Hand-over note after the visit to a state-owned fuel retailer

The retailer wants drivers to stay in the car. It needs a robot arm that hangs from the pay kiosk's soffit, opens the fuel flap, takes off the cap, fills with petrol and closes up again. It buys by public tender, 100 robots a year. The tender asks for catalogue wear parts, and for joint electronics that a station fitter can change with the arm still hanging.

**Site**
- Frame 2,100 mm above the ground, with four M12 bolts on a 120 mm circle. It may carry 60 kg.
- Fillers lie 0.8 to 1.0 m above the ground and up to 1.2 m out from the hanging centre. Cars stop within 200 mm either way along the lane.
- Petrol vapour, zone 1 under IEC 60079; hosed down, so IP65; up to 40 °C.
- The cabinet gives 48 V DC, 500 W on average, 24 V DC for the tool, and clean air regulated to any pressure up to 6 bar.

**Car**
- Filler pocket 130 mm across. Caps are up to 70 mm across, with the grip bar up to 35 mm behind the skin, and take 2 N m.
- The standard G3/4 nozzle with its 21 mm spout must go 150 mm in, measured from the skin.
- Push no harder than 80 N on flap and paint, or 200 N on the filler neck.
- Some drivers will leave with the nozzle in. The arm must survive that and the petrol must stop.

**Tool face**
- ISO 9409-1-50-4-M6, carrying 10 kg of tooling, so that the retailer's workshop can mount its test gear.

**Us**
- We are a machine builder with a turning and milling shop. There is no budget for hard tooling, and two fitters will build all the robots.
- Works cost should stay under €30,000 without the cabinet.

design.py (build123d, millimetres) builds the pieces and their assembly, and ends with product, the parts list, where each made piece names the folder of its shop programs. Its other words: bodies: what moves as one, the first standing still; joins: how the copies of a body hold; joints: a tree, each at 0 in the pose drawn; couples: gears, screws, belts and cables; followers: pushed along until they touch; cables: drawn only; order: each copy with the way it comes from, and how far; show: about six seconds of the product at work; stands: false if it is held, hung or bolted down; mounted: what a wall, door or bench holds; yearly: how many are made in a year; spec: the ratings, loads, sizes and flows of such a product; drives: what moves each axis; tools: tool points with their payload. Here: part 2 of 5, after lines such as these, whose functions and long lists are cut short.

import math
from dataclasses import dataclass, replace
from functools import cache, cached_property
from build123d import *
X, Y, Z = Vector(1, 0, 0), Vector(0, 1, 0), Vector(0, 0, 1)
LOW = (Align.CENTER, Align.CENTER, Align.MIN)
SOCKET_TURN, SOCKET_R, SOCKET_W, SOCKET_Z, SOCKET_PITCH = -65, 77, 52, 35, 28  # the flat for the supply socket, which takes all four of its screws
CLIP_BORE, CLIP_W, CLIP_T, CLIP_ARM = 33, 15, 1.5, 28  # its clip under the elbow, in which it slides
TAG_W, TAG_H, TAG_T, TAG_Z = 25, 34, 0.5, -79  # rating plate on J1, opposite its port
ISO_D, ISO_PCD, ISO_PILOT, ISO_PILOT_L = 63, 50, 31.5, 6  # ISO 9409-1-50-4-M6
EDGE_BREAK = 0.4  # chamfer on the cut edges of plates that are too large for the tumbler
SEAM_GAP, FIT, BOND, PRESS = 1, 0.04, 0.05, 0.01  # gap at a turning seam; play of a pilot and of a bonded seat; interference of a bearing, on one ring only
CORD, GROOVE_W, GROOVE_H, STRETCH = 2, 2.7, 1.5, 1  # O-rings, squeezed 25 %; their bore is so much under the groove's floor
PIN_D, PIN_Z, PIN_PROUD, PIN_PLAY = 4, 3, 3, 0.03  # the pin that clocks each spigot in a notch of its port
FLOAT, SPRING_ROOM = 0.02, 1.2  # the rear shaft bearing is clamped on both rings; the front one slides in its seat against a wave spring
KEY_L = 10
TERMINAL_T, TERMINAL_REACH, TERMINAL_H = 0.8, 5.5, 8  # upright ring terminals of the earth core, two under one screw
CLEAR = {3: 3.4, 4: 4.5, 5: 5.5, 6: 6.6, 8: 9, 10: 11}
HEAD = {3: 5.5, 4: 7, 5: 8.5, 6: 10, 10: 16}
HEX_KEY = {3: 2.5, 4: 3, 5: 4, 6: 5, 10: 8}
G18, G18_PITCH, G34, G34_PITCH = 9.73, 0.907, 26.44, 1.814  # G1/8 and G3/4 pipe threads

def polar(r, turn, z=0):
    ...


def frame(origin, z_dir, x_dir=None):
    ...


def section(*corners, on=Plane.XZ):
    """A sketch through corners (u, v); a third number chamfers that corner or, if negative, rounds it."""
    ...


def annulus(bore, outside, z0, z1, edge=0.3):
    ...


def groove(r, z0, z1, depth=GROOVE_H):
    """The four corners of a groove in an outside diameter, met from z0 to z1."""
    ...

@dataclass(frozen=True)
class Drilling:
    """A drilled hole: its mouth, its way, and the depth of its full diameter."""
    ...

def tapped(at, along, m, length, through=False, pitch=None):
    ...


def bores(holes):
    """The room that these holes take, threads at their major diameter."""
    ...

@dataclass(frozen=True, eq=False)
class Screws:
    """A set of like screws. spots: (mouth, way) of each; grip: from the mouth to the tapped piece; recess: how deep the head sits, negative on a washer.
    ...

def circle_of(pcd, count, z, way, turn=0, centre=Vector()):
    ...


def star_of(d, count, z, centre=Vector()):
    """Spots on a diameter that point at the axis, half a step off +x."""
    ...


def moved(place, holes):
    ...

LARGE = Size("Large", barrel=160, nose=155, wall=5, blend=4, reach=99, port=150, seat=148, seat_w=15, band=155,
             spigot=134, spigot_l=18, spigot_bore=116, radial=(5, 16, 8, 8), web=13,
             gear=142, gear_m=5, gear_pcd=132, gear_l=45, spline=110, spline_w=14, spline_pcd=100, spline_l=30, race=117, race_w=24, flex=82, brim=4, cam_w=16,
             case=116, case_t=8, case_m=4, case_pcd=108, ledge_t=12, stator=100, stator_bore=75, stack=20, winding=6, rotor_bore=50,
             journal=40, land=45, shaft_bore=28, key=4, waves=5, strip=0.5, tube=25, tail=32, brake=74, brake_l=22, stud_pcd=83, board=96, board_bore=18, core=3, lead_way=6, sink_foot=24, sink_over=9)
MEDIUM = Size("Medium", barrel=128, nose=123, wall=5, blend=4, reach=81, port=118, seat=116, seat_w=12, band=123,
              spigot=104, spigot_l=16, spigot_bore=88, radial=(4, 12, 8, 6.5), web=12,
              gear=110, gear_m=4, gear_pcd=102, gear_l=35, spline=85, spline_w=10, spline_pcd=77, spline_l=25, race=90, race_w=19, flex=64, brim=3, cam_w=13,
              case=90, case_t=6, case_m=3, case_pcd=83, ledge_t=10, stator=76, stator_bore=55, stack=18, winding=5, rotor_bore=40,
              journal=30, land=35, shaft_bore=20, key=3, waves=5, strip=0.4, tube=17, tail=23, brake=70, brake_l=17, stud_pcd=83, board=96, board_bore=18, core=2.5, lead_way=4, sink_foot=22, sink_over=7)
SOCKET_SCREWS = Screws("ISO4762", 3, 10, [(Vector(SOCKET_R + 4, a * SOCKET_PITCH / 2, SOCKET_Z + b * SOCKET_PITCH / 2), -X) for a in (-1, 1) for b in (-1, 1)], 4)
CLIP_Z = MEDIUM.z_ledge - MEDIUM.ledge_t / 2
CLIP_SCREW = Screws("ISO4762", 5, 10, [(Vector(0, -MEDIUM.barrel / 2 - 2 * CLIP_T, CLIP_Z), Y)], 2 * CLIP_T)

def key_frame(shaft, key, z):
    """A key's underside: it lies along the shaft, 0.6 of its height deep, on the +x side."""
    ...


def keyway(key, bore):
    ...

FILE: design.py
def ring_bore(sealed):
    """Of the O-ring that seals in a bore of this size; it is drawn free."""
    return sealed - 2 * GROOVE_H - STRETCH


@cache
def make_wave_spring(s):
    """An open ring between the front shaft bearing and the output flange, drawn half squeezed, 0.3 taller than its room."""
    rise = (SPRING_ROOM + 0.3 - s.strip) / 2
    with BuildLine() as rims:
        for r in (s.bearing / 2 - 1.8, s.bearing / 2 - 0.1):
            Spline(*[polar(r, turn, s.z_spring - SPRING_ROOM + rise * (1 - polar(1, s.waves * turn).X)) for turn in range(0, 356, 5)])
    with BuildPart() as spring:
        add(Solid.extrude(Face.make_surface_from_curves(*rims.edges()), Z * s.strip))
    return spring.part


def raceway(r, width, play=0.0):
    """Three corners of the inner ring's groove, whose shoulders lie at radius r."""
    depth = width / 8
    return (r + play, width / 2 - 2 * depth), (r + play - depth, width / 2), (r + play, width / 2 + 2 * depth)


@cache
def make_inner_ring(bore, outside, width):
    r = (bore + 0.32 * (outside - bore)) / 2
    with BuildPart() as ring:
        revolve(section((bore / 2, 0, 0.2), (r, 0, 0.2), *raceway(r, width), (r, width, 0.2), (bore / 2, width, 0.2)), Axis.Z)
    return ring.part


@cache
def make_outer_ring(bore, outside, width):
    """With its balls and shields."""
    lip, r, play = (outside - 0.32 * (outside - bore)) / 2, (bore + 0.32 * (outside - bore)) / 2, 0.02
    with BuildPart() as ring:
        revolve(section((lip, 0), (outside / 2, 0, 0.3), (outside / 2, width, 0.3), (lip, width), (lip, width - 0.3), (r + play, width - 0.3), *raceway(r, width, play)[::-1], (r + play, 0.3), (lip, 0.3)), Axis.Z)
    return ring.part


# ---------------------------------------------------------------- standard parts
@cache
def screw(norm, m, length):
    r, tip = m / 2, (m / 2, -length, 0.1 * m)
    top, key = {"ISO4762": (m, HEX_KEY[m]), "ISO10642": (0, HEX_KEY[m] - 0.5), "ISO4026": (0, m / 2)}[norm]
    head = {"ISO4762": [(r, 0), (HEAD[m] / 2, 0), (HEAD[m] / 2, m, 0.1 * m)], "ISO10642": [(r, -0.62 * m), (1.12 * m, 0)], "ISO4026": [(r, 0)]}[norm]
    with BuildPart() as part:
        revolve(section((0, -length), tip, *head, (0, top)), Axis.Z)
        with BuildSketch(Plane.XY.offset(top)):
            RegularPolygon(key / 2, 6, major_radius=False)
        extrude(amount=-0.5 * m, mode=Mode.SUBTRACT)
    return part.part


def make_screw(screws):
    return screw(screws.norm, screws.m, screws.length)


@cache
def make_nut(m, flats, height):
    with BuildPart() as nut:
        with BuildSketch():
            RegularPolygon(flats / 2, 6, major_radius=False)
            Circle(m / 2, mode=Mode.SUBTRACT)
        extrude(amount=height)
    return nut.part


@cache
def make_washer(bore, outside, thickness):
    with BuildPart() as washer:
        with BuildSketch():
            Circle(outside / 2)
            Circle(bore / 2, mode=Mode.SUBTRACT)
        extrude(amount=thickness)
    return washer.part


@cache
def make_dowel(d, length):
    with BuildPart() as pin:
        revolve(section((0, 0), (d / 2, 0, d / 10), (d / 2, length, d / 10), (0, length)), Axis.Z)
    return pin.part


@cache
def make_earth_terminal():
    """A bare ring terminal whose crimp barrel stands upright."""
    with BuildPart() as terminal:
        with BuildSketch():
            Circle(3)
            Rectangle(TERMINAL_REACH, 3, align=(Align.MIN, Align.CENTER))
            Circle(1.6, mode=Mode.SUBTRACT)
        extrude(amount=TERMINAL_T)
        with Locations((TERMINAL_REACH, 0, 0)):
            Cylinder(1.8, TERMINAL_H, align=LOW)
        with Locations((TERMINAL_REACH, 0, TERMINAL_H)):
            Hole(0.9, TERMINAL_H - 2)
    return terminal.part


ELBOW_H, ELBOW_REACH = 12, 17  # push-in elbow: its tube's height over the seat, and its mouth


@cache
def make_air_elbow(thread, throttle=False):
    """The thread points to -z, the tube comes from +x; a throttle's needle stands on top."""
    with BuildPart() as elbow:
        with BuildSketch():
            RegularPolygon(max(4, thread / 2 + 1.2), 6, major_radius=False)
        extrude(amount=4)
        Cylinder(4, ELBOW_H + 4.5, align=LOW)
        if throttle:
            Cylinder(2.5, ELBOW_H + 10, align=LOW)
        with Locations((0, 0, -4)):
            Cylinder(thread / 2, 4, align=LOW)
        with Locations(frame((0, 0, ELBOW_H), X)):
            Cylinder(3.9, ELBOW_REACH, align=LOW)
        with Locations(frame((ELBOW_REACH, 0, ELBOW_H), X)):
            Hole(2.1, 10)
    return elbow.part


SOCKET_L, PLUG_L = 22, 68


@cache
def make_supply_socket():
    """Square-flanged socket, in the base's frame."""
    with BuildPart() as socket:
        with BuildSketch(Plane((SOCKET_R, 0, SOCKET_Z), Y, X)):
            RectangleRounded(SOCKET_PITCH + 3, SOCKET_PITCH + 8, 1)
            with GridLocations(SOCKET_PITCH, SOCKET_PITCH, 2, 2):
                Circle(3.4)
        extrude(amount=SOCKET_SCREWS.grip)
        with Locations(frame((SOCKET_R - 12, 0, SOCKET_Z), X)):
            Cylinder(10.8, 12, align=LOW)
        with Locations(frame((SOCKET_R, 0, SOCKET_Z), X)):
            Cylinder(11, SOCKET_L, align=LOW)  # M22 x 1.5
            Cylinder(4, 2 * SOCKET_L, mode=Mode.SUBTRACT)
        add(bores(SOCKET_SCREWS.clear()), mode=Mode.SUBTRACT)
    return socket.part


@cache
def make_supply_plug():
    """It screws onto the socket's M22 thread."""
    with BuildPart() as plug:
        revolve(section((11, 0), (17, 0, 1), (17, 24, 1), (14.5, 24), (14.5, 46), (9, PLUG_L - 10), (8, PLUG_L), (0, PLUG_L), (0, 12), (11, 12)), Axis.Z)
    return plug.part


@cache
def make_threaded_body(thread, flats, d, length):
    """A valve, socket or gland that screws into a wall: the thread points to -z."""
    with BuildPart() as body:
        with BuildSketch():
            RegularPolygon(flats / 2, 6, major_radius=False)
        extrude(amount=4)
        revolve(section((0, -7), (thread / 2, -7, 0.6), (thread / 2, 0), (d / 2, 0), (d / 2, length, 1), (0, length)), Axis.Z)
        Hole(thread / 4 + 0.2)
    return body.part


@cache
def make_rating_plate():
    r = LARGE.barrel / 2
    with BuildPart() as tag:
        revolve(annulus(2 * r, 2 * (r + TAG_T), TAG_Z - TAG_H, TAG_Z + TAG_H, 0.1), Axis.Z)
        with BuildSketch(Plane((0, 0, TAG_Z), Y, -X)):
            RectangleRounded(TAG_W, TAG_H, 2)
        extrude(amount=2 * r, mode=Mode.INTERSECT)
    return tag.part


CLIP_AT = Vector(0, -MEDIUM.barrel / 2 - CLIP_T - CLIP_BORE / 2, CLIP_Z - CLIP_ARM)


@cache
def make_conduit_clip():
    with BuildPart() as clip:
        with BuildSketch(Plane.YZ):
            with Locations((CLIP_AT.Y, CLIP_AT.Z)):
                Circle(CLIP_BORE / 2 + CLIP_T)
            with Locations((-MEDIUM.barrel / 2, CLIP_AT.Z)):
                Rectangle(2 * CLIP_T, CLIP_ARM + 8, align=(Align.MAX, Align.MIN))
            with Locations((CLIP_AT.Y, CLIP_AT.Z)):
                Circle(CLIP_BORE / 2, mode=Mode.SUBTRACT)
        extrude(amount=CLIP_W / 2, both=True)
        add(bores(CLIP_SCREW.clear()), mode=Mode.SUBTRACT)
    return clip.part


# ---------------------------------------------------------------- tool sizes: z runs forward from the flange, y up, x toward the viewer
SENSOR_D, SENSOR_L, SENSOR_PCD, SENSOR_PILOT, SENSOR_PILOT_L = 80, 22, 70, 25, 3
HEAD_T, HEAD_R, FRAME_W, CHEEK_T, CHEEK_TOP, CHEEK_END, RAM_PLATE_T = 12, 42, 96, 12, -44, 75, 8
CAN_D, CAN_BORE, CAN_END, CAN_WALL = 62, 54, 122, 6
CAN_FLANGE_T, CAN_SPIGOT, CAN_SPIGOT_L = 4, 60, 6  # the can is centred and sealed in a recess of the head
MOTOR_D, MOTOR_L, MOTOR_PCD, MOTOR_BOSS, MOTOR_SHAFT = 42, 76, 32, 25, 8  # cap motor
COUPLING_D, COUPLING_L, COUPLING_HUB = 25, 34, 11  # jaw coupling
SHAFT_D, JOURNAL, CAP_BEARING_D, CAP_BEARING_W, CAP_PRESS = 22, 12, 24, 6, 0.01  # bearings 6901
MODULE, TEETH, GEAR_W, GEAR_HUB, GEAR_HUB_D, BACKLASH, GEAR_KEY = 1.5, 30, 8, 8, 24, 0.15, 3
CROSS_Z, CROSS_T, CROSS_TOP, GUARD_BOX, COVER_FAR, COVER_NEAR = 302, 10, 46, 24, -31, 29  # cross plate; the gear cover behind it
DECK_TOP, DECK_T, DECK_NEAR, WEB_T, WEB_HOLE = -92, 8, -13, 3, 32  # deck and side plate make an angle section on the far side
TRAY_T, TRAY_FAR, TRAY_NEAR = 6, 25, 52
QUILL_D, QUILL_PILOT, QUILL_PCD, QUILL_END = 46, 28, 38, 360  # the spindle's housing
SPINDLE_END, SPINDLE_D, SPINDLE_T = 374, 56, 6  # the spindle's flange
# The spacer sets the fingertips 46 ahead of the bellows, 50 ahead of the stay pin and 52 ahead of the spout, all drawn in: they reach 40 into a filler pocket of 130
SPACER_L, SPACER_LIP, SPACER_HOLE, SPACER_PCD = 40, 2, 20, 34
GRIPPER_D, GRIPPER_L, GRIPPER_PCD, JAW_X, JAW_L, JAW_TRAVEL = 60, 92, 46, 21, 14, 11
CUP_D, CUP_Z, CUP_RIM = 86, 450, 492  # black centring cup round the fingers
CUP_BORE, CUP_MOUTH, CUP_CONE = 78, 84, 8  # it passes over caps up to 75, and its cone ends at the fingertips
FINGER_W, FINGER_T, FINGER_L, FINGER_LEAD, JAW_W = 24, 5, 36, 3, 14  # 220 N on this width hold 5 N m, and a cap takes 2
FOOT_L, FOOT_T, HEEL_L, HEEL_H, FOOT_PITCH = 22, 6, 7, 3.5, 7  # a finger's heel takes the grip's push in a step of its jaw; its moment asks 550 N of the inner screw
AIR_RING, AIR_CORD, AIR_SEAT = 6, 1.5, 1.15  # O-rings between spindle, spacer and gripper, squeezed 23 %
GUARD_X, GUARD_T, GUARD_H, GUARD_FROM = 92, 4, 44, 33
FLAP_AT, FLAP_STROKE, HOLDER_L, BELLOWS_D, BELLOWS_L = Vector(66, -71, 0), 100, 82, 36, 75
BARB_D, BARB_L, BELLOWS_NECK = 12, 4, 15  # the barb stands inside the bellows, in front of its neck
STAY_AT, STAY_STROKE, STAY_PIN_L, STAY_THREAD = Vector(28, 14, 0), 80, 44, 18  # run out, the pin stands 22 ahead of the centring cup
RAM_Y, RAM_STROKE, RAM_E, RAM_L, RAM_PITCH, RAM_SHOULDER = -86, 250, 47, 294, 32.5, 14  # nozzle cylinder, ISO 21287 32 x 250
RAIL_X, RAIL_Z, RAIL_L, RAIL_PITCH, RAIL_T, RAIL_H, CARRIAGE_PITCH = -24, 92, 350, 50, 8, 13, 50  # 12 mm miniature rail with two carriages
SLIDE_T, SLIDE_L, SLIDE_FAR, SLIDE_NEAR, LUG_W, LUG_T, LUG_FOOT = 10, 102, -39.5, 10, 20, 8, 28
ROD_BUSH_BORE, ROD_BUSH_D, ROD_FLANGE_D, ROD_FLANGE_T, ROD_FLOAT, ROD_PLAY = 10.1, 12.5, 20, 2.5, 1, 0.3  # the nut clamps a steel bush, which floats in the lug sideways and endways
# If the car drives off, the nozzle swings on a pivot under the slide. Its acetal pin shears at 390 N, which is 75 N at the spout's tip and 65 N m on J5;
# the spout then parts at its groove with 84 N m on J5, whose brake holds 101
SWING_T, SWING_L, PIVOT_D, PIVOT_FLANGE_D, PIVOT_FLANGE_T, PIVOT_PLAY, SHEAR_PIN_D, SHEAR_PIN_L, SHEAR_ARM = 12, 97, 14, 30, 4, 0.15, 3, 12, 75
NOZZLE_AT, NOZZLE_TILT, NECK_D, SPOUT_D = Vector(-13.5, -188, 447), 52, 44, 21  # unleaded petrol spout; its tip lies along the slide
CLAMP_W, CLAMP_L, HANGER_T = 84, 36, 8
NECK_FLATS, SLEEVE_D, CLAMP_WASHER = 38, 8, 15  # the clamp holds the neck by two flats, and sleeves take its screws' load off the acetal
TRIGGER_Z, TRIGGER_Y, TRIGGER_T, TRIGGER_STROKE = -95, -84, 10, 20  # in the nozzle's frame
BOX_Z, BOX_LOW, BOX_TOP, BOX_FAR, BOX_NEAR, BOX_WALL, BOX_R = 130, 22, 112, -40, 12, 3, 8  # camera box
WINDOW_Y, WINDOW_W, WINDOW_H, HOOD_L, HOOD_T, LID_T = 82, 42, 40, 22, 3, 3
FOAM_T, GASKET_T, SPACER_D = 3, 2, 6  # the lid sits on four spacers and squeezes its foam by a third
ISLAND_Z, EJECTOR_Z, SERVICE_X = 70, 265, 45  # valve island and vacuum ejector under the tray

HEAD_Z = SENSOR_L + HEAD_T
RAM_PLATE_END = CHEEK_END + RAM_PLATE_T
CROSS_END = CROSS_Z + CROSS_T
CROSS_MID = CROSS_Z + CROSS_T / 2
COVER_Z = CROSS_Z - GUARD_BOX
GEAR_Z = CROSS_Z - 2 - GEAR_W - GEAR_HUB
COUPLING_Z = CAN_END + 5
SPINDLE_AT = Vector(0, -MODULE * TEETH, 0)
DECK_LOW, TRAY_LOW, DECK_END = DECK_TOP - DECK_T, DECK_TOP - TRAY_T, RAIL_Z + RAIL_L
SLIDE_TOP = DECK_LOW - RAIL_H
GUARD_LOW = DECK_TOP + 0.5
SLIDE_Z = CHEEK_END + RAM_SHOULDER + RAM_STROKE  # the rod's shoulder, run out
LUG_Z = SLIDE_Z + ROD_FLANGE_T
WASHER_Z = LUG_Z + LUG_T + ROD_PLAY
SLIDE_MID, SLIDE_END, SLIDE_LOW = SLIDE_Z + SLIDE_L / 2, SLIDE_Z + SLIDE_L, SLIDE_TOP - SLIDE_T
CARRIAGES = (SLIDE_MID - CARRIAGE_PITCH / 2, SLIDE_MID + CARRIAGE_PITCH / 2)
PIVOT_AT = Vector(RAIL_X, SLIDE_LOW, SLIDE_Z + 16)
SHEAR_AT = PIVOT_AT + Z * SHEAR_ARM
PIVOT_L = SWING_T + PIVOT_PLAY + PIVOT_FLANGE_T
GRIPPER_Z = SPINDLE_END + SPACER_L
JAW_Z, JAW_FACE = GRIPPER_Z + GRIPPER_L + 8, JAW_X - JAW_L / 2
CUP_END = JAW_Z + FINGER_L + CUP_CONE
WINDOW_X = (BOX_FAR + BOX_NEAR) / 2
LID_X = BOX_NEAR + GASKET_T + LID_T
NOZZLE = Location(NOZZLE_AT, (-NOZZLE_TILT, 0, 0))  # its z runs up the handle, its -y toward the lever
HANGER_X = SLIDE_FAR - NOZZLE_AT.X  # the hanger's face, in the nozzle's frame
LEVER_AT = Vector(0, -40, -33)
SIDE = Plane((0, 0, 0), Z, -X)  # sketches on it are (z, y)
PLAN = Plane((0, 0, 0), Z, Y)  # sketches on it are (z, x)


def spots(way, *points):
    return [(Vector(point), way) for point in points]


def square_of(pitch, z, way, centre=Vector()):
    return circle_of(pitch * math.sqrt(2), 4, z, way, 45, centre)


SENSOR_SCREWS = Screws("ISO4762", 6, 20, circle_of(ISO_PCD, 4, SENSOR_L, -Z, 45), SENSOR_L, 10)
HEAD_SCREWS = Screws("ISO4762", 4, 25, circle_of(SENSOR_PCD, 6, HEAD_Z + CAN_FLANGE_T, -Z, 30), CAN_FLANGE_T + HEAD_T)
MOTOR_SCREWS = Screws("ISO4762", 4, 12, circle_of(MOTOR_PCD, 4, CAN_END, -Z, 45), CAN_WALL)
RAM_SCREWS = Screws("ISO4762", 6, 20, square_of(RAM_PITCH, RAM_PLATE_END, -Z, RAM_Y * Y), RAM_PLATE_T)
CHEEK_X, HEAD_ROWS, WEB_X = (FRAME_W - CHEEK_T) / 2, (SENSOR_L + HEAD_T / 2, HEAD_Z + 18), -FRAME_W / 2 - WEB_T
RAM_PLATE_SCREWS = Screws("ISO10642", 4, 16, spots(-Z, *[(x, FLAP_AT.Y, RAM_PLATE_END) for x in (-CHEEK_X, CHEEK_X)]), RAM_PLATE_T, 0.1)
DECK_SCREWS = Screws("ISO10642", 4, 16, spots(Y, *[(0.5 - CHEEK_X, DECK_LOW, z) for z in (*HEAD_ROWS, CROSS_MID)]), DECK_T, 0.1)
TRAY_SCREWS = Screws("ISO10642", 4, 16, spots(Y, *[(CHEEK_X - 0.5, TRAY_LOW, z) for z in HEAD_ROWS], (TRAY_FAR + 6, TRAY_LOW, CROSS_MID)), TRAY_T, 0.1)
WEB_SCREWS = Screws("ISO4762", 4, 10, spots(X, *[(WEB_X, y, z) for z in (*HEAD_ROWS, CROSS_MID) for y in (CHEEK_TOP - 28, CHEEK_TOP - 8)],
                                            *[(WEB_X, DECK_TOP - DECK_T / 2, z) for z in (110, 180, 250, 365, 425)]), WEB_T)
EARTH_SCREW = Screws("ISO4762", 4, 10, spots(-X, (FRAME_W / 2, CHEEK_TOP - 8, HEAD_Z + 11)), 0, -1)
QUILL_SCREWS = Screws("ISO4762", 4, 16, circle_of(QUILL_PCD, 4, CROSS_Z, Z, 45, SPINDLE_AT), CROSS_T, 4.5)
COVER_SCREWS = Screws("ISO4762", 4, 20, spots(-Z, *[(x, SPINDLE_AT.Y - 23, CROSS_END) for x in (COVER_FAR + 6, COVER_NEAR - 5)]), CROSS_T)
BOX_SCREWS = Screws("ISO4762", 5, 45, spots(-Z, *[(WINDOW_X + x, CROSS_TOP - 7, CROSS_END) for x in (-11, 11)]), CROSS_T + GUARD_BOX)
GRIPPER_SCREWS = Screws("ISO4762", 4, 55, circle_of(GRIPPER_PCD, 4, SPINDLE_END - SPINDLE_T, Z, 45), SPINDLE_T + SPACER_L)  # about the spindle's axis
CUP_SCREWS = Screws("ISO10642", 4, 10, star_of(GRIPPER_D + 10, 4, CUP_Z + 8), 5, 0.3)
FINGER_SCREWS = Screws("ISO4762", 3, 12, spots(-Z, *[(JAW_FACE + (HEEL_L + FOOT_L + side * FOOT_PITCH) / 2, 0, JAW_Z + FOOT_T) for side in (-1, 1)]), FOOT_T)
GUARD_SCREWS = Screws("ISO4762", 4, 10, spots(-Z, *[(CHEEK_X - 1, FLAP_AT.Y + y, z + GUARD_T) for z in (RAM_PLATE_END, CROSS_END) for y in (-13, 13)]), GUARD_T)
RAIL_SCREWS = Screws("ISO4762", 4, 14, spots(-Y, *[(RAIL_X, DECK_TOP, z) for z in range(RAIL_Z + RAIL_PITCH // 2, DECK_END, RAIL_PITCH)]), DECK_T)
CARRIAGE_SCREWS = Screws("ISO4762", 3, 10, spots(Y, *[(RAIL_X + x, SLIDE_LOW, middle + z) for middle in CARRIAGES for x in (-10, 10) for z in (-10, 10)]), SLIDE_T, 3.2)
LUG_SCREWS = Screws("ISO4762", 4, 12, spots(Y, (0, SLIDE_LOW, LUG_Z + 6), (0, SLIDE_LOW, LUG_Z + LUG_FOOT - 6)), SLIDE_T, 4.5)
PIVOT_SCREW = Screws("ISO4762", 6, 25, spots(Y, PIVOT_AT - Y * PIVOT_L), PIVOT_L)
HANGER_SCREWS = Screws("ISO4762", 5, 20, spots(X, *[(SLIDE_FAR - HANGER_T, SLIDE_LOW - SWING_T / 2, PIVOT_AT.Z + z) for z in (17, 41, 65)]), HANGER_T)
CLAMP_SCREWS = Screws("ISO4762", 5, 60, spots(-X, *[(-HANGER_X, y, z) for y in (-33, 33) for z in (-9, 9)]), -2 * HANGER_X, -1)  # these three in the nozzle's frame
BRACKET_SCREWS = Screws("ISO4762", 4, 16, spots(X, *[(HANGER_X - HANGER_T, TRIGGER_Y - TRIGGER_T / 2, TRIGGER_Z + z) for z in (-10, 10)]), HANGER_T)
TRIGGER_SCREWS = Screws("ISO10642", 4, 16, spots(-Y, *[(x, TRIGGER_Y, TRIGGER_Z + z) for x in (-9, 9) for z in (-9, 9)]), TRIGGER_T, 0.1)
ISLAND_SCREWS = Screws("ISO4762", 4, 14, spots(-Y, (SERVICE_X, DECK_TOP, ISLAND_Z + 30), (SERVICE_X, DECK_TOP, ISLAND_Z + 105)), TRAY_T)
EJECTOR_SCREWS = replace(ISLAND_SCREWS, spots=spots(-Y, (SERVICE_X, DECK_TOP, EJECTOR_Z + 7), (SERVICE_X, DECK_TOP, EJECTOR_Z + 25)))
LID_SCREWS = Screws("ISO10642", 3, 12, spots(-X, *[(LID_X, y, z) for y in (BOX_LOW + 6, BOX_TOP - 6) for z in (BOX_Z + 6, COVER_Z - 6)]), GASKET_T + LID_T, 0.1)
CAMERA_SCREWS = Screws("ISO4762", 4, 10, spots(-X, (LID_X, WINDOW_Y - 4, BOX_Z + 66), (LID_X, WINDOW_Y - 4, BOX_Z + 92)), LID_T)
HOOD_SCREWS = Screws("ISO4762", 3, 10, square_of(34, COVER_Z + HOOD_T, -Z, Vector(WINDOW_X, WINDOW_Y)), HOOD_T)
PLUG_SPOTS = spots(-X, (LID_X, BOX_TOP - 17, BOX_Z + 25), (LID_X, BOX_TOP - 17, COVER_Z - 25))
SET_HOLE = tapped((0, GEAR_HUB_D / 2, 0), -Y, 4, (GEAR_HUB_D - JOURNAL) / 2, True)
GLAND_HOLE = tapped((CAN_D / 2, 0, HEAD_Z + CAN_FLANGE_T + 15), -X, 12, (CAN_D - CAN_BORE) / 2 + 1, True, 1.5)  # the gland's corners swing 2 clear of the can's flange
BOX_GLAND_HOLE = tapped((WINDOW_X, BOX_LOW + 22, BOX_Z), Z, 12, BOX_WALL + 4, True, 1.5)
BOX_PURGE_HOLES = [tapped((BOX_FAR, y, z), X, 5, BOX_WALL, True) for y, z in ((BOX_LOW + 23, COVER_Z - 28), (BOX_LOW + 38, BOX_Z + 20))]  # in and out
CAN_PURGE_HOLES = [tapped(polar(CAN_D / 2, turn, z), -polar(1, turn), 5, (CAN_D - CAN_BORE) / 2, True) for turn, z in ((180, CAN_END - 17), (-60, HEAD_Z + 28))]
SENSOR_DOWEL_AT = Vector(-SENSOR_PCD / 2, 0, SENSOR_L)


def on_spindle(holes):
    return moved(Pos(-SPINDLE_AT), holes)


# ---------------------------------------------------------------- the tool's frame
def run_through(holes, depth):
    return [replace(hole, depth=depth, thread=depth, through=True) for hole in holes]


def head_holes():
    return (HEAD_SCREWS.clear(start=CAN_FLANGE_T) + RAM_PLATE_SCREWS.tapped() + DECK_SCREWS.tapped()[:2] + TRAY_SCREWS.tapped()[:2] + WEB_SCREWS.tapped()[:2]
            + run_through(WEB_SCREWS.tapped()[2:4] + EARTH_SCREW.tapped(), CHEEK_T)
            + [Drilling(Z * HEAD_Z, -Z, CAN_SPIGOT, CAN_SPIGOT_L + 0.3, sink=CAN_SPIGOT + 2, reamed=True, flat=True), Drilling(Z * SENSOR_L, Z, SENSOR_PILOT, SENSOR_PILOT_L + 0.3, reamed=True, flat=True),
               Drilling(SENSOR_DOWEL_AT, Z, PIN_D + PIN_PLAY, 6, reamed=True)])


@cache
def make_tool_head(holes=True):
    """The nozzle cylinder passes between its cheeks."""
    w, gap, top = FRAME_W / 2, RAM_E / 2 + 2, RAM_Y + RAM_E / 2 + 2
    half = [(HEAD_R, 0), (HEAD_R, CHEEK_TOP + 20, -10), (w, CHEEK_TOP + 6, -10), (w, DECK_TOP), (gap, DECK_TOP, -2), (gap, top, -8.5)]
    with BuildPart() as head:
        with BuildSketch(Plane.XY.offset(SENSOR_L)):
            Circle(HEAD_R)
            add(section(*[(-x, *more) for x, *more in half], *half[::-1], on=Plane.XY))
        extrude(amount=HEAD_T)
        with BuildSketch(Plane.XY.offset(HEAD_Z)):
            with Locations((-CHEEK_X, (DECK_TOP + CHEEK_TOP) / 2), (CHEEK_X, (DECK_TOP + CHEEK_TOP) / 2)):
                Rectangle(CHEEK_T, CHEEK_TOP - DECK_TOP)
        extrude(amount=CHEEK_END - HEAD_Z)
        if holes:
            add(bores(head_holes()), mode=Mode.SUBTRACT)
    return head.part


def ram_plate_holes():
    return RAM_PLATE_SCREWS.clear() + RAM_SCREWS.clear() + GUARD_SCREWS.tapped(through=RAM_PLATE_T)[:2] + [Drilling(Vector(0, RAM_Y, RAM_PLATE_END), -Z, 18, RAM_PLATE_T, True)]


def ram_plate_outline():
    half = [(FRAME_W / 2, CHEEK_TOP - 6, -3), (FRAME_W / 2, GUARD_LOW, -2), (RAM_E / 2, GUARD_LOW, -1), (RAM_E / 2, RAM_Y - RAM_E / 2, -5)]
    return section(*[(-x, *more) for x, *more in half], *half[::-1], on=Plane.XY)


@cache
def make_ram_plate():
    with BuildPart() as plate:
        extrude(Plane.XY.offset(CHEEK_END) * ram_plate_outline(), amount=RAM_PLATE_T, dir=Z)
        add(bores(ram_plate_holes()), mode=Mode.SUBTRACT)
    return plate.part


def deck_holes():
    return DECK_SCREWS.clear() + RAIL_SCREWS.clear() + WEB_SCREWS.tapped()[6:]


def deck_outline():
    """It carries the rail, and is narrower beside the nozzle cylinder."""
    far, narrow = -FRAME_W / 2, -RAM_E / 2 - 2
    return section((SENSOR_L, far, -2), (DECK_END, far, -4), (DECK_END, DECK_NEAR, -4), (RAIL_Z - 1, DECK_NEAR, -2), (RAIL_Z - 1, narrow, -4), (SENSOR_L, narrow, -2), on=Plane.XY)


@cache
def make_deck():
    with BuildPart() as deck:
        extrude(PLAN.offset(DECK_LOW) * deck_outline(), amount=DECK_T, dir=Y)
        add(bores(deck_holes()), mode=Mode.SUBTRACT)
    return deck.part


def side_outline():
    with BuildSketch() as outline:
        add(section((SENSOR_L, DECK_LOW - 2, -3), (DECK_END, DECK_LOW - 2, -3), (DECK_END, DECK_TOP + 8, -6), (CROSS_END + 8, CHEEK_TOP, -20), (SENSOR_L, CHEEK_TOP, -3), on=Plane.XY))
        with Locations(((RAM_PLATE_END + CROSS_Z) / 2 - 8, (DECK_TOP + CHEEK_TOP) / 2 - 2)), GridLocations(WEB_HOLE + 12, 0, 5, 1):
            Circle(WEB_HOLE / 2, mode=Mode.SUBTRACT)
        with Locations(*[(at.Z, at.Y) for at, _ in WEB_SCREWS.spots]):
            Circle(CLEAR[4] / 2, mode=Mode.SUBTRACT)
    return outline.sketch


@cache
def make_side_plate():
    """The frame's web, from the head past the cross plate to the rail's end."""
    with BuildPart() as plate:
        extrude(SIDE.offset(FRAME_W / 2) * side_outline(), amount=WEB_T, dir=-X)
        rims = plate.faces().filter_by(Axis.X).wires().filter_by(lambda rim: rim.length > WEB_HOLE)  # all but the screw holes
        chamfer(rims.edges(), EDGE_BREAK)
    return plate.part


def tray_holes():
    return TRAY_SCREWS.clear() + ISLAND_SCREWS.clear() + EJECTOR_SCREWS.clear()


def tray_outline():
    return section((SENSOR_L, TRAY_FAR, -3), (CROSS_END + 2, TRAY_FAR, -3), (CROSS_END + 2, TRAY_NEAR, -6), (SENSOR_L, TRAY_NEAR, -3), on=Plane.XY)


@cache
def make_tray():
    """It carries the valve island and the ejector."""
    with BuildPart() as tray:
        extrude(PLAN.offset(TRAY_LOW) * tray_outline(), amount=TRAY_T, dir=Y)
        add(bores(tray_holes()), mode=Mode.SUBTRACT)
    return tray.part


def cross_holes():
    return (DECK_SCREWS.tapped()[2:] + TRAY_SCREWS.tapped()[2:] + WEB_SCREWS.tapped()[4:6] + QUILL_SCREWS.clear() + COVER_SCREWS.clear() + BOX_SCREWS.clear(CROSS_T) + GUARD_SCREWS.tapped(through=CROSS_T)[2:]
            + [tapped(STAY_AT + CROSS_END * Z, -Z, STAY_THREAD, CROSS_T, True, 1.5), Drilling(SPINDLE_AT + CROSS_Z * Z, Z, QUILL_PILOT, CROSS_T, True, reamed=True),
               Drilling(CROSS_Z * Z, Z, 21, CROSS_T, True, bore=(CAP_BEARING_D - CAP_PRESS, CAP_BEARING_W), reamed=True)])


@cache
def make_cross_plate(holes=True):
    """The lug runs through its notch."""
    w, gap, top, near = FRAME_W / 2, LUG_W / 2 + 2.5, RAM_Y + 11.5, STAY_AT.X + 14
    with BuildPart() as plate:
        extrude(section((-w, DECK_TOP, -1), (-gap, DECK_TOP, -1), (-gap, top, -4), (gap, top, -4), (gap, DECK_TOP, -1), (w, DECK_TOP, -2), (w, CHEEK_TOP - 6, -10), (near, CHEEK_TOP + 8, -12),
                        (near, CROSS_TOP, -32), (COVER_FAR, CROSS_TOP, -5), (COVER_FAR, CHEEK_TOP + 20, -12), (-w, CHEEK_TOP, -4), on=Plane.XY.offset(CROSS_Z)), amount=CROSS_T, dir=Z)
        if holes:
            add(bores(cross_holes()), mode=Mode.SUBTRACT)
    return plate.part


def guard_holes():
    return GUARD_SCREWS.clear() + [Drilling(FLAP_AT + (CROSS_END + GUARD_T) * Z, -Z, 22.2, GUARD_T, True)]


@cache
def make_guard():
    """The white bracket round the flap cylinder, bent at a radius of one and a half thicknesses."""
    t, r, rear, front = GUARD_T, 1.5 * GUARD_T, RAM_PLATE_END, CROSS_END + GUARD_T
    with BuildPart() as guard:
        extrude(section((rear, GUARD_FROM), (rear + t, GUARD_FROM), (rear + t, GUARD_X - t, -r), (front - t, GUARD_X - t, -r), (front - t, GUARD_FROM), (front, GUARD_FROM),
                        (front, GUARD_X, -r - t), (rear, GUARD_X, -r - t), on=PLAN.offset(GUARD_LOW)), amount=GUARD_H, dir=Y)
        add(bores(guard_holes()), mode=Mode.SUBTRACT)
    return guard.part


# ---------------------------------------------------------------- cap screwer
def can_holes():
    return HEAD_SCREWS.clear(CAN_FLANGE_T) + MOTOR_SCREWS.clear() + [GLAND_HOLE] + CAN_PURGE_HOLES


CAN_RING_Z = HEAD_Z - 1.5 - GROOVE_W / 2


@cache
def make_motor_can():
    """It is purged; the motor's face lies on flange sealant."""
    r, floor, spigot, foot = CAN_D / 2, CAN_END - CAN_WALL, (CAN_SPIGOT - FIT) / 2, HEAD_Z + CAN_FLANGE_T
    with BuildPart() as can:
        revolve(section((CAN_BORE / 2, HEAD_Z - CAN_SPIGOT_L, 0.5), (spigot, HEAD_Z - CAN_SPIGOT_L, 0.5), *groove(spigot, CAN_RING_Z - GROOVE_W / 2, CAN_RING_Z + GROOVE_W / 2, GROOVE_H - FIT / 2),
                        (spigot, HEAD_Z), (SENSOR_D / 2, HEAD_Z, 0.3), (SENSOR_D / 2, foot, 0.5), (r, foot), *groove(r, floor - 5, floor - 3, 1), (r, CAN_END, 1.5), (MOTOR_BOSS / 2 + FIT / 2, CAN_END, 0.3),
                        (MOTOR_BOSS / 2 + FIT / 2, floor, 0.5), (CAN_BORE / 2, floor)), Axis.Z)
        add(bores(can_holes()), mode=Mode.SUBTRACT)
    return can.part


COUPLING_END = COUPLING_Z + COUPLING_L
COUPLING_HOLES = [tapped((0, COUPLING_D / 2, z), -Y, 4, (COUPLING_D - bore) / 2, True) for z, bore in ((COUPLING_Z + 5, MOTOR_SHAFT), (COUPLING_END - COUPLING_HUB / 2, JOURNAL))]
COUPLING_KEY_AT = key_frame(JOURNAL, GEAR_KEY, COUPLING_END - COUPLING_HUB / 2)
GEAR_KEY_AT = key_frame(JOURNAL, GEAR_KEY, GEAR_Z + 9)


def key_seat(place=GEAR_KEY_AT):
    with BuildSketch(Plane(place)) as seat:
        SlotOverall(KEY_L, GEAR_KEY)
    return seat.sketch


@cache
def make_cap_shaft():
    stub, rear, journal = JOURNAL / 2 - 0.01, COUPLING_END - COUPLING_HUB - 1, (JOURNAL + CAP_PRESS) / 2
    with BuildPart() as shaft:
        revolve(section((0, rear), (stub, rear, 0.5), (stub, COUPLING_END + 1), (SHAFT_D / 2, COUPLING_END + 1, 1), (SHAFT_D / 2, GEAR_Z, 0.5), (journal, GEAR_Z), (journal, CROSS_Z + 7, 0.5), (0, CROSS_Z + 7)), Axis.Z)
        for place in (COUPLING_KEY_AT, GEAR_KEY_AT):
            extrude(key_seat(place), amount=GEAR_KEY, mode=Mode.SUBTRACT)
    return shaft.part


def gear_teeth():
    """Involute teeth of 20 degrees, the first on +x."""
    pitch, angle = MODULE * TEETH / 2, math.radians(20)
    base, root, tip = pitch * math.cos(angle), pitch - 1.25 * MODULE, pitch + MODULE
    involute = lambda a: math.tan(a) - a
    half = lambda r: math.degrees((math.pi * MODULE - 2 * BACKLASH) / (4 * pitch) + involute(angle) - involute(math.acos(min(base / r, 1))))
    radii = [base + (tip - base) * k / 3 for k in range(4)]
    with BuildSketch() as teeth:
        with BuildLine():
            for turn in (k * 360 / TEETH for k in range(TEETH)):
                for side in (-1, 1):
                    Line(polar(root, turn + side * half(base)), polar(base, turn + side * half(base)))
                    Spline(*[polar(r, turn + side * half(r)) for r in radii])
                ThreePointArc(polar(tip, turn - half(tip)), polar(tip, turn), polar(tip, turn + half(tip)))
                ThreePointArc(polar(root, turn + half(base)), polar(root, turn + 180 / TEETH), polar(root, turn + 360 / TEETH - half(base)))
        make_face()
        Circle(GEAR_HUB_D / 2, mode=Mode.SUBTRACT)
    return teeth.sketch


GEAR_SET_HOLE = replace(SET_HOLE, at=SET_HOLE.at + Z * GEAR_HUB / 2)


@cache
def make_cap_gear(teeth=True):
    r, top, tip = (JOURNAL + FIT) / 2, GEAR_HUB + GEAR_W, MODULE * (TEETH + 2) / 2
    with BuildPart() as gear:
        revolve(section((r, 0, 0.5), (GEAR_HUB_D / 2, 0, 0.3), (GEAR_HUB_D / 2, GEAR_HUB), (tip - 3.5 * teeth, GEAR_HUB), (tip - 3.5 * teeth, top), (r + 3, top), (r + 3, top + 2), (r, top + 2, 0.3)), Axis.Z)
        if teeth:
            extrude(Pos(0, 0, GEAR_HUB) * gear_teeth(), amount=GEAR_W, dir=Z)
            extrude(keyway(GEAR_KEY, JOURNAL), amount=top + 2, dir=Z, mode=Mode.SUBTRACT)
        add(bores([GEAR_SET_HOLE]), mode=Mode.SUBTRACT)
    return gear.part


GEAR_ROOM, COVER_FLOOR = MODULE * (TEETH + 2) + 3, 3  # the gears' pocket
SWIVEL_D, SWIVEL_FLATS = 15, 8  # the gripper's air swivel rides on the spindle, and its body floats in a grommet
GROMMET_HOLE, GROMMET_D, GROMMET_LIP = 20, 25, 2  # grommet 20 x 15 for a 3 mm panel

def gear_room():
    with BuildSketch(Plane.XY.offset(CROSS_Z)) as room:
        with Locations(SPINDLE_AT / 2):
            SlotCenterToCenter(-SPINDLE_AT.Y, GEAR_ROOM, rotation=90)
    return room.sketch


def gear_cover_holes():
    floor = Z * (COVER_Z + COVER_FLOOR)
    return COVER_SCREWS.tapped() + BOX_SCREWS.clear(start=CROSS_T) + [Drilling(floor, -Z, SHAFT_D + 1, COVER_FLOOR, True), Drilling(SPINDLE_AT + floor, -Z, GROMMET_HOLE, COVER_FLOOR, True)]


@cache
def make_gear_cover(holes=True):
    with BuildPart() as cover:
        extrude(section((COVER_FAR, SPINDLE_AT.Y - 29, -5), (COVER_NEAR, SPINDLE_AT.Y - 29, -5), (COVER_NEAR, CROSS_TOP, -26), (COVER_FAR, CROSS_TOP, -5), on=Plane.XY.offset(COVER_Z)), amount=GUARD_BOX, dir=Z)
        extrude(gear_room(), amount=COVER_FLOOR - GUARD_BOX, mode=Mode.SUBTRACT)
        if holes:
            add(bores(gear_cover_holes()), mode=Mode.SUBTRACT)
    return cover.part


def quill_holes():
    return on_spindle(QUILL_SCREWS.tapped())


@cache
def make_spindle_housing():
    r, pilot, seat, front, back = QUILL_D / 2, (QUILL_PILOT - FIT) / 2, (CAP_BEARING_D - CAP_PRESS) / 2, QUILL_END - CAP_BEARING_W, CROSS_Z + CAP_BEARING_W
    with BuildPart() as quill:
        revolve(section((seat, CROSS_Z, 0.3), (pilot, CROSS_Z, 0.5), (pilot, CROSS_END), (r, CROSS_END, 0.3), (r, QUILL_END, 3), (seat, QUILL_END, 0.3), (seat, front),
                        (10.5, front), (10.5, back), (seat, back)), Axis.Z)
        add(bores(quill_holes()), mode=Mode.SUBTRACT)
    return quill.part


def air_way(z, depth, through=False):
    """The gripper's air runs along the axis; each mouth has a seat for its O-ring."""
    return Drilling(Z * z, -Z, 5, depth, through, bore=(AIR_RING + 2 * AIR_CORD, AIR_SEAT))


def spindle_holes():
    half = (SPINDLE_END - GEAR_Z) / 2 + 1
    return GRIPPER_SCREWS.clear(SPINDLE_T) + [replace(tapped(Z * GEAR_Z, Z, 5, 8), depth=half), air_way(SPINDLE_END, half)]


@cache
def make_spindle(holes=True):
    flange = SPINDLE_END - SPINDLE_T
    with BuildPart() as spindle:
        revolve(section((0, GEAR_Z), ((JOURNAL + CAP_PRESS) / 2, GEAR_Z, 0.5), ((JOURNAL + CAP_PRESS) / 2, QUILL_END), (JOURNAL / 2 + 1.7, QUILL_END), (JOURNAL / 2 + 1.7, flange, -1),
                        (SPINDLE_D / 2, flange, 0.5), (SPINDLE_D / 2, SPINDLE_END, 0.5), (0, SPINDLE_END)), Axis.Z)
        if holes:
            extrude(key_seat(), amount=GEAR_KEY, mode=Mode.SUBTRACT)
            add(bores(spindle_holes()), mode=Mode.SUBTRACT)
    return spindle.part


def spacer_holes():
    lightening = [Drilling(at, way, SPACER_HOLE, SPACER_L, True) for at, way in circle_of(SPACER_PCD, 4, SPINDLE_END, Z)]
    return GRIPPER_SCREWS.clear(start=SPINDLE_T) + lightening + [air_way(GRIPPER_Z, SPACER_L, True)]


@cache
def make_gripper_spacer(holes=True):
    """Its two lips centre it on the spindle's flange, and the gripper in it."""
    r, seat, rear, front = GRIPPER_D / 2, (SPINDLE_D + FIT) / 2, SPINDLE_END - SPACER_LIP, GRIPPER_Z + SPACER_LIP
    with BuildPart() as spacer:
        revolve(section((0, SPINDLE_END), (seat, SPINDLE_END), (seat, rear, 0.3), (r, rear, 0.5), (r, front, 0.5), (seat, front, 0.3), (seat, GRIPPER_Z), (0, GRIPPER_Z)), Axis.Z)
        if holes:
            add(bores(spacer_holes()), mode=Mode.SUBTRACT)
    return spacer.part


@cache
def make_centring_cup():
    """Of the black, carbon-filled grade, which holds no charge."""
    r, sleeve = GRIPPER_D / 2 + 0.05, GRIPPER_D / 2 + CUP_SCREWS.grip
    with BuildPart() as cup:
        revolve(section((r, CUP_Z, 0.5), (sleeve, CUP_Z, 1), (sleeve, CUP_RIM, -2), (CUP_D / 2, CUP_RIM, -3), (CUP_D / 2, CUP_END, -0.5), (CUP_MOUTH / 2, CUP_END),
                        (CUP_BORE / 2, CUP_END - CUP_CONE), (CUP_BORE / 2, CUP_RIM + 5, -1), (r, CUP_RIM + 5, 0.5)), Axis.Z)
        add(bores(CUP_SCREWS.clear()), mode=Mode.SUBTRACT)
    return cup.part


@cache
def make_finger(seat=True):
    """It grips the bar of a fuel cap."""
    back, toe, heel, top = JAW_FACE + FINGER_T, JAW_FACE + FOOT_L, JAW_Z - HEEL_H, JAW_Z + FINGER_L
    with BuildPart() as finger:
        extrude(section((heel, JAW_FACE, 0.5), (top, JAW_FACE, FINGER_LEAD), (top, back, 0.5), (JAW_Z + FOOT_T, back, -3.1), (JAW_Z + FOOT_T, toe, 0.5), (heel, toe),
                        on=PLAN.offset(-FINGER_W / 2)), amount=FINGER_W, dir=Y)
        if seat:
            with Locations((JAW_FACE + HEEL_L, 0, heel)):
                Box(FOOT_L, FINGER_W, HEEL_H, align=(Align.MIN, Align.CENTER, Align.MIN), mode=Mode.SUBTRACT)
            add(bores(FINGER_SCREWS.clear()), mode=Mode.SUBTRACT)
    return finger.part


# ---------------------------------------------------------------- flap opener and flap stay
HOLDER_Z = CROSS_END + GUARD_T + 26
VACUUM_HOLE = replace(tapped((0, 8, HOLDER_L - 32), -Y, 5, 4.2), depth=5.5)  # the drill's point opens into the air way


def holder_holes():
    return [tapped((0, 0, 0), Z, 8, 21), replace(tapped((0, 0, HOLDER_L), -Z, G18, 10, pitch=G18_PITCH), depth=13), Drilling(Z * HOLDER_L, -Z, 4, 36), VACUUM_HOLE]


@cache
def make_cup_holder():
    with BuildPart() as holder:
        revolve(section((0, 0), (8, 0, 1), (8, HOLDER_L, 0.5), (0, HOLDER_L)), Axis.Z)
        add(bores(holder_holes()), mode=Mode.SUBTRACT)
    return holder.part


STAY_L = STAY_STROKE + 50  # the stay cylinder's body
STAY_PIN_Z = CROSS_END + STAY_L + 14
STAY_PIN_HOLE = tapped((0, 0, 0), Z, 8, 19)


@cache
def make_stay_pin():
    with BuildPart() as pin:
        revolve(section((0, 0), (7, 0, 0.5), (7, 22), (5, 30), (5, STAY_PIN_L, -4), (0, STAY_PIN_L)), Axis.Z)
        add(bores([STAY_PIN_HOLE]), mode=Mode.SUBTRACT)
    return pin.part


# ---------------------------------------------------------------- nozzle slide
def lug_holes():
    return LUG_SCREWS.tapped() + [Drilling(Vector(0, RAM_Y, LUG_Z), Z, ROD_BUSH_D + 2 * ROD_FLOAT, LUG_T, True)]


@cache
def make_lug(holes=True):
    with BuildPart() as lug:
        extrude(section((LUG_Z, SLIDE_TOP, 0.5), (LUG_Z + LUG_FOOT, SLIDE_TOP, 0.5), (LUG_Z + LUG_FOOT, RAM_Y - 15, 2), (LUG_Z + LUG_T, RAM_Y - 15, -3.5), (LUG_Z + LUG_T, RAM_Y + 10, 2),
                        (LUG_Z, RAM_Y + 10, 2), on=SIDE.offset(-LUG_W / 2)), amount=LUG_W, dir=-X)
        if holes:
            add(bores(lug_holes()), mode=Mode.SUBTRACT)
    return lug.part


@cache
def make_rod_bush():
    bore, r = ROD_BUSH_BORE / 2, ROD_BUSH_D / 2
    with BuildPart() as bush:
        revolve(section((bore, SLIDE_Z), (ROD_FLANGE_D / 2, SLIDE_Z, 0.5), (ROD_FLANGE_D / 2, LUG_Z), (r, LUG_Z), (r, WASHER_Z), (bore, WASHER_Z)), Axis.Z)
    return bush.part


def shear_seat(way):
    """The pin lies loose in its two plates, half in each."""
    return Drilling(SHEAR_AT, way, SHEAR_PIN_D + PIN_PLAY, SHEAR_PIN_L / 2 + 1, reamed=True)


def slide_holes():
    return CARRIAGE_SCREWS.clear() + LUG_SCREWS.clear() + PIVOT_SCREW.tapped(through=SLIDE_T) + [shear_seat(Y)]


@cache
def make_slide_plate(holes=True):
    with BuildPart() as plate:
        extrude(section((SLIDE_Z, SLIDE_FAR, -2), (SLIDE_END, SLIDE_FAR, -2), (SLIDE_END, RAIL_X + 16, -4), (LUG_Z + LUG_FOOT + 20, RAIL_X + 16, -12), (LUG_Z + LUG_FOOT, SLIDE_NEAR, -6), (SLIDE_Z, SLIDE_NEAR, -4),
                        on=PLAN.offset(SLIDE_TOP)), amount=SLIDE_T, dir=-Y)
        if holes:
            add(bores(slide_holes()), mode=Mode.SUBTRACT)
    return plate.part


def swing_holes():
    pivot = Drilling(PIVOT_AT - Y * SWING_T, Y, PIVOT_D, SWING_T, True, sink=PIVOT_D + 1, reamed=True)
    push_out = Drilling(SHEAR_AT - Y * SWING_T, Y, 2, SWING_T - SHEAR_PIN_L / 2, True)  # for the sheared pin's stub
    return [pivot, shear_seat(-Y), push_out] + HANGER_SCREWS.tapped()


@cache
def make_swing_plate(holes=True):
    """It carries the hanger, and turns on the pivot bush once the pin has sheared."""
    end, near = SLIDE_Z + SWING_L, RAIL_X + PIVOT_FLANGE_D / 2
    with BuildPart() as plate:
        extrude(section((SLIDE_Z, SLIDE_FAR, -10), (end, SLIDE_FAR, -2), (end, RAIL_X + 6, -4), (PIVOT_AT.Z + 15, near, -20), (SLIDE_Z, near, -10), on=PLAN.offset(SLIDE_LOW)), amount=SWING_T, dir=-Y)
        if holes:
            add(bores(swing_holes()), mode=Mode.SUBTRACT)
    return plate.part


@cache
def make_pivot_bush():
    """Its screw clamps it to the slide plate and leaves the swing plate free."""
    bore, r, flange = CLEAR[PIVOT_SCREW.m] / 2, (PIVOT_D - FIT) / 2, PIVOT_L - PIVOT_FLANGE_T
    with BuildPart() as bush:
        revolve(section((bore, 0), (r, 0, 0.5), (r, flange), (PIVOT_FLANGE_D / 2, flange), (PIVOT_FLANGE_D / 2, PIVOT_L, 1), (bore, PIVOT_L)), Axis.Z)
    return bush.part


def hanger_holes():
    return HANGER_SCREWS.clear() + moved(NOZZLE, CLAMP_SCREWS.tapped(through=HANGER_T) + BRACKET_SCREWS.clear())


def hanger_outline():
    def beside(y, z):
        at = (NOZZLE * Pos(0, y, z)).position
        return at.Z, at.Y, -5
    edge, foot, top, rear = CLAMP_W / 2, TRIGGER_Y - TRIGGER_T - 2, SLIDE_LOW - 0.5, PIVOT_AT.Z + 8  # it swings clear under the slide plate
    return section((rear, top, -5), (SLIDE_Z + SWING_L, top, -5), beside(20, CLAMP_L / 2), beside(-edge, CLAMP_L / 2), beside(foot, TRIGGER_Z + 18), beside(foot, TRIGGER_Z - 18),
                   beside(foot + 18, TRIGGER_Z - 18), beside(-10, -CLAMP_L / 2 - 4), beside(edge, -CLAMP_L / 2 - 4), (rear, top - SWING_T - 3, -5), on=Plane.XY)


@cache
def make_hanger():
    with BuildPart() as hanger:
        extrude(SIDE.offset(-SLIDE_FAR) * hanger_outline(), amount=HANGER_T, dir=-X)
        add(bores(hanger_holes()), mode=Mode.SUBTRACT)
    return hanger.part


def clamp_holes():
    return [replace(hole, d=SLEEVE_D + 0.1) for hole in CLAMP_SCREWS.clear(-HANGER_X)]


def neck_section(play=0.0):
    with BuildSketch() as neck:
        Circle(NECK_D / 2 + play)
        Rectangle(NECK_FLATS, 2 * NECK_D, mode=Mode.INTERSECT)
        fillet(neck.vertices(), 8.5)
    return neck.sketch


@cache
def make_clamp_half(holes=True):
    with BuildPart() as half:
        with BuildSketch(Plane.XY.offset(-CLAMP_L / 2)):
            add(section((0, -CLAMP_W / 2, 0.5), (-HANGER_X, -CLAMP_W / 2, -1.5), (-HANGER_X, CLAMP_W / 2, -1.5), (0, CLAMP_W / 2, 0.5), on=Plane.XY))
            add(neck_section(FIT / 2), mode=Mode.SUBTRACT)
        extrude(amount=CLAMP_L)
        if holes:
            add(bores(clamp_holes()), mode=Mode.SUBTRACT)
    return half.part


def bracket_holes():
    return BRACKET_SCREWS.tapped() + TRIGGER_SCREWS.clear() + [Drilling(Vector(0, TRIGGER_Y, TRIGGER_Z), -Y, 13, TRIGGER_T, True)]


@cache
def make_trigger_bracket(holes=True):
    with BuildPart() as bracket:
        extrude(section((TRIGGER_Z - 18, HANGER_X, 0.5), (TRIGGER_Z + 18, HANGER_X, 0.5), (TRIGGER_Z + 18, 18, -6), (TRIGGER_Z - 18, 18, -6), on=PLAN.offset(TRIGGER_Y)), amount=TRIGGER_T, dir=-Y)
        if holes:
            add(bores(bracket_holes()), mode=Mode.SUBTRACT)
    return bracket.part


TRIGGER = frame((0, TRIGGER_Y - TRIGGER_T, TRIGGER_Z), Y, X)  # the trigger cylinder's front face
PUSHER_Z = 5 + TRIGGER_STROKE
PUSHER_L = LEVER_AT.Y - 4 - (TRIGGER_Y - TRIGGER_T) - PUSHER_Z
PUSHER_HOLE = tapped((0, 0, 0), Z, 6, 12)


@cache
def make_pusher():
    with BuildPart() as pusher:
        revolve(section((0, 0), (6, 0, 0.5), (6, PUSHER_L, -4), (0, PUSHER_L)), Axis.Z)
        add(bores([PUSHER_HOLE]), mode=Mode.SUBTRACT)
    return pusher.part


# ---------------------------------------------------------------- camera box
BOX_MID = Vector(0, (BOX_LOW + BOX_TOP) / 2, (BOX_Z + COVER_Z) / 2)
BOX_END, BOX_BACK = 8, 5  # the front wall takes the screws, the back wall the gland


def box_outline(grow=0.0):
    with BuildSketch() as outline:
        with Locations((BOX_MID.Z, BOX_MID.Y)):
            RectangleRounded(COVER_Z - BOX_Z + 2 * grow, BOX_TOP - BOX_LOW + 2 * grow, BOX_R / 2 + grow)
    return outline.sketch


def box_room():
    with BuildSketch() as room:
        with Locations((BOX_MID.Z + (BOX_BACK - BOX_END) / 2, BOX_MID.Y)):
            RectangleRounded(COVER_Z - BOX_Z - BOX_END - BOX_BACK, BOX_TOP - BOX_LOW - 2 * BOX_WALL, 18)
    return room.sketch


WINDOW = Drilling(Vector(WINDOW_X, WINDOW_Y, COVER_Z), -Z, WINDOW_H, BOX_END + 5, True, bore=(WINDOW_W + 0.2, 3))


def box_holes():
    return LID_SCREWS.tapped() + HOOD_SCREWS.tapped(through=BOX_END + 3) + BOX_SCREWS.tapped(through=BOX_END + 2) + [BOX_GLAND_HOLE, WINDOW] + BOX_PURGE_HOLES


@cache
def make_camera_box(holes=True):
    with BuildPart() as box:
        extrude(SIDE.offset(-BOX_NEAR) * box_outline(), amount=BOX_NEAR - BOX_FAR, dir=-X)
        extrude(SIDE.offset(-BOX_NEAR) * box_room(), amount=BOX_NEAR - BOX_FAR - BOX_WALL, dir=-X, mode=Mode.SUBTRACT)
        if holes:
            add(bores(box_holes()), mode=Mode.SUBTRACT)
    return box.part


def gasket_outline():
    with BuildSketch() as outline:
        add(box_outline())
        add(box_room(), mode=Mode.SUBTRACT)
        with Locations(*[(at.Z, at.Y) for at, _ in LID_SCREWS.spots]):
            Circle(SPACER_D / 2, mode=Mode.SUBTRACT)
    return outline.sketch


@cache
def make_gasket():
    """Drawn as cut."""
    with BuildPart() as gasket:
        extrude(SIDE.offset(-BOX_NEAR) * gasket_outline(), amount=FOAM_T, dir=X)
    return gasket.part


def lid_outline():
    """The camera's foot covers its two slots from inside, on a bed of flange sealant."""
    with BuildSketch() as outline:
        add(box_outline(-0.5))
        with Locations(*[(at.Z, at.Y) for at, _ in CAMERA_SCREWS.spots]):
            SlotOverall(13, CLEAR[4], mode=Mode.SUBTRACT)
    return outline.sketch


def lid_holes():
    return LID_SCREWS.clear(LID_T) + [tapped(at, way, 12, LID_T, True, 1) for at, way in PLUG_SPOTS]


@cache
def make_camera_lid():
    with BuildPart() as lid:
        extrude(SIDE.offset(-LID_X) * lid_outline(), amount=LID_T, dir=-X)
        add(bores(lid_holes()), mode=Mode.SUBTRACT)
    return lid.part


def hood_holes():
    return HOOD_SCREWS.clear() + [Drilling(Vector(WINDOW_X, WINDOW_Y, COVER_Z + HOOD_T), -Z, WINDOW_H - 2, HOOD_T, True)]


def hood_outline(inset=0):
    with BuildSketch(Plane.XY.offset(COVER_Z + HOOD_L)) as outline:
        with Locations((WINDOW_X, WINDOW_Y)):
            RectangleRounded(BOX_NEAR - BOX_FAR - 2 * inset, BOX_NEAR - BOX_FAR - 2 * inset, 8.5 - inset)
    return outline.sketch


@cache
def make_hood(holes=True):
    """It shades the window and holds its glass, and leaves the lenses 37 degrees of view up and down."""
    with BuildPart() as hood:
        extrude(hood_outline(), amount=-HOOD_L)
        extrude(hood_outline(HOOD_T), amount=HOOD_T - HOOD_L, mode=Mode.SUBTRACT)
        if holes:
            add(bores(hood_holes()), mode=Mode.SUBTRACT)
    return hood.part


# ---------------------------------------------------------------- bought pieces of the tool
@cache
def make_force_sensor():
    r, pilot = SENSOR_D / 2, (ISO_PILOT - FIT) / 2
    with BuildPart() as sensor:
        revolve(section((0, -4), (pilot, -4, 0.5), (pilot, 0), (r - 5, 0, 0.5), (r - 5, 5), (r, 5, 0.8), (r, SENSOR_L, 0.8), (SENSOR_PILOT / 2 - FIT / 2, SENSOR_L),
                        (SENSOR_PILOT / 2 - FIT / 2, SENSOR_L + SENSOR_PILOT_L, 0.5), (0, SENSOR_L + SENSOR_PILOT_L)), Axis.Z)
        add(bores(SENSOR_SCREWS.clear() + HEAD_SCREWS.tapped() + [Drilling(Vector(0, ISO_PCD / 2, 0), Z, 6.03, 7), Drilling(SENSOR_DOWEL_AT, -Z, PIN_D, 5)]), mode=Mode.SUBTRACT)
    return sensor.part


@cache
def make_cap_motor():
    face = CAN_END - CAN_WALL
    with BuildPart() as motor:
        revolve(section((0, face - MOTOR_L), (MOTOR_D / 2 - 3, face - MOTOR_L, 1), (MOTOR_D / 2 - 3, face - 44), (MOTOR_D / 2, face - 44, 0.5), (MOTOR_D / 2, face, 0.8), (MOTOR_BOSS / 2, face),
                        (MOTOR_BOSS / 2, face + 2.5), (MOTOR_SHAFT / 2 + 0.05, face + 2.5), (MOTOR_SHAFT / 2 + 0.05, face - 20), (0, face - 20)), Axis.Z)
        add(bores(MOTOR_SCREWS.tapped()), mode=Mode.SUBTRACT)
    return motor.part


@cache
def make_cap_motor_shaft():
    face = CAN_END - CAN_WALL
    with BuildPart() as shaft:
        revolve(section((0, face - 19.9), (MOTOR_SHAFT / 2, face - 19.9), (MOTOR_SHAFT / 2, face + 22, 0.5), (0, face + 22)), Axis.Z)
        with Locations((0, MOTOR_SHAFT / 2, face + 6)):
            Box(MOTOR_SHAFT, 2, 16, align=LOW, mode=Mode.SUBTRACT)  # its flat
    return shaft.part
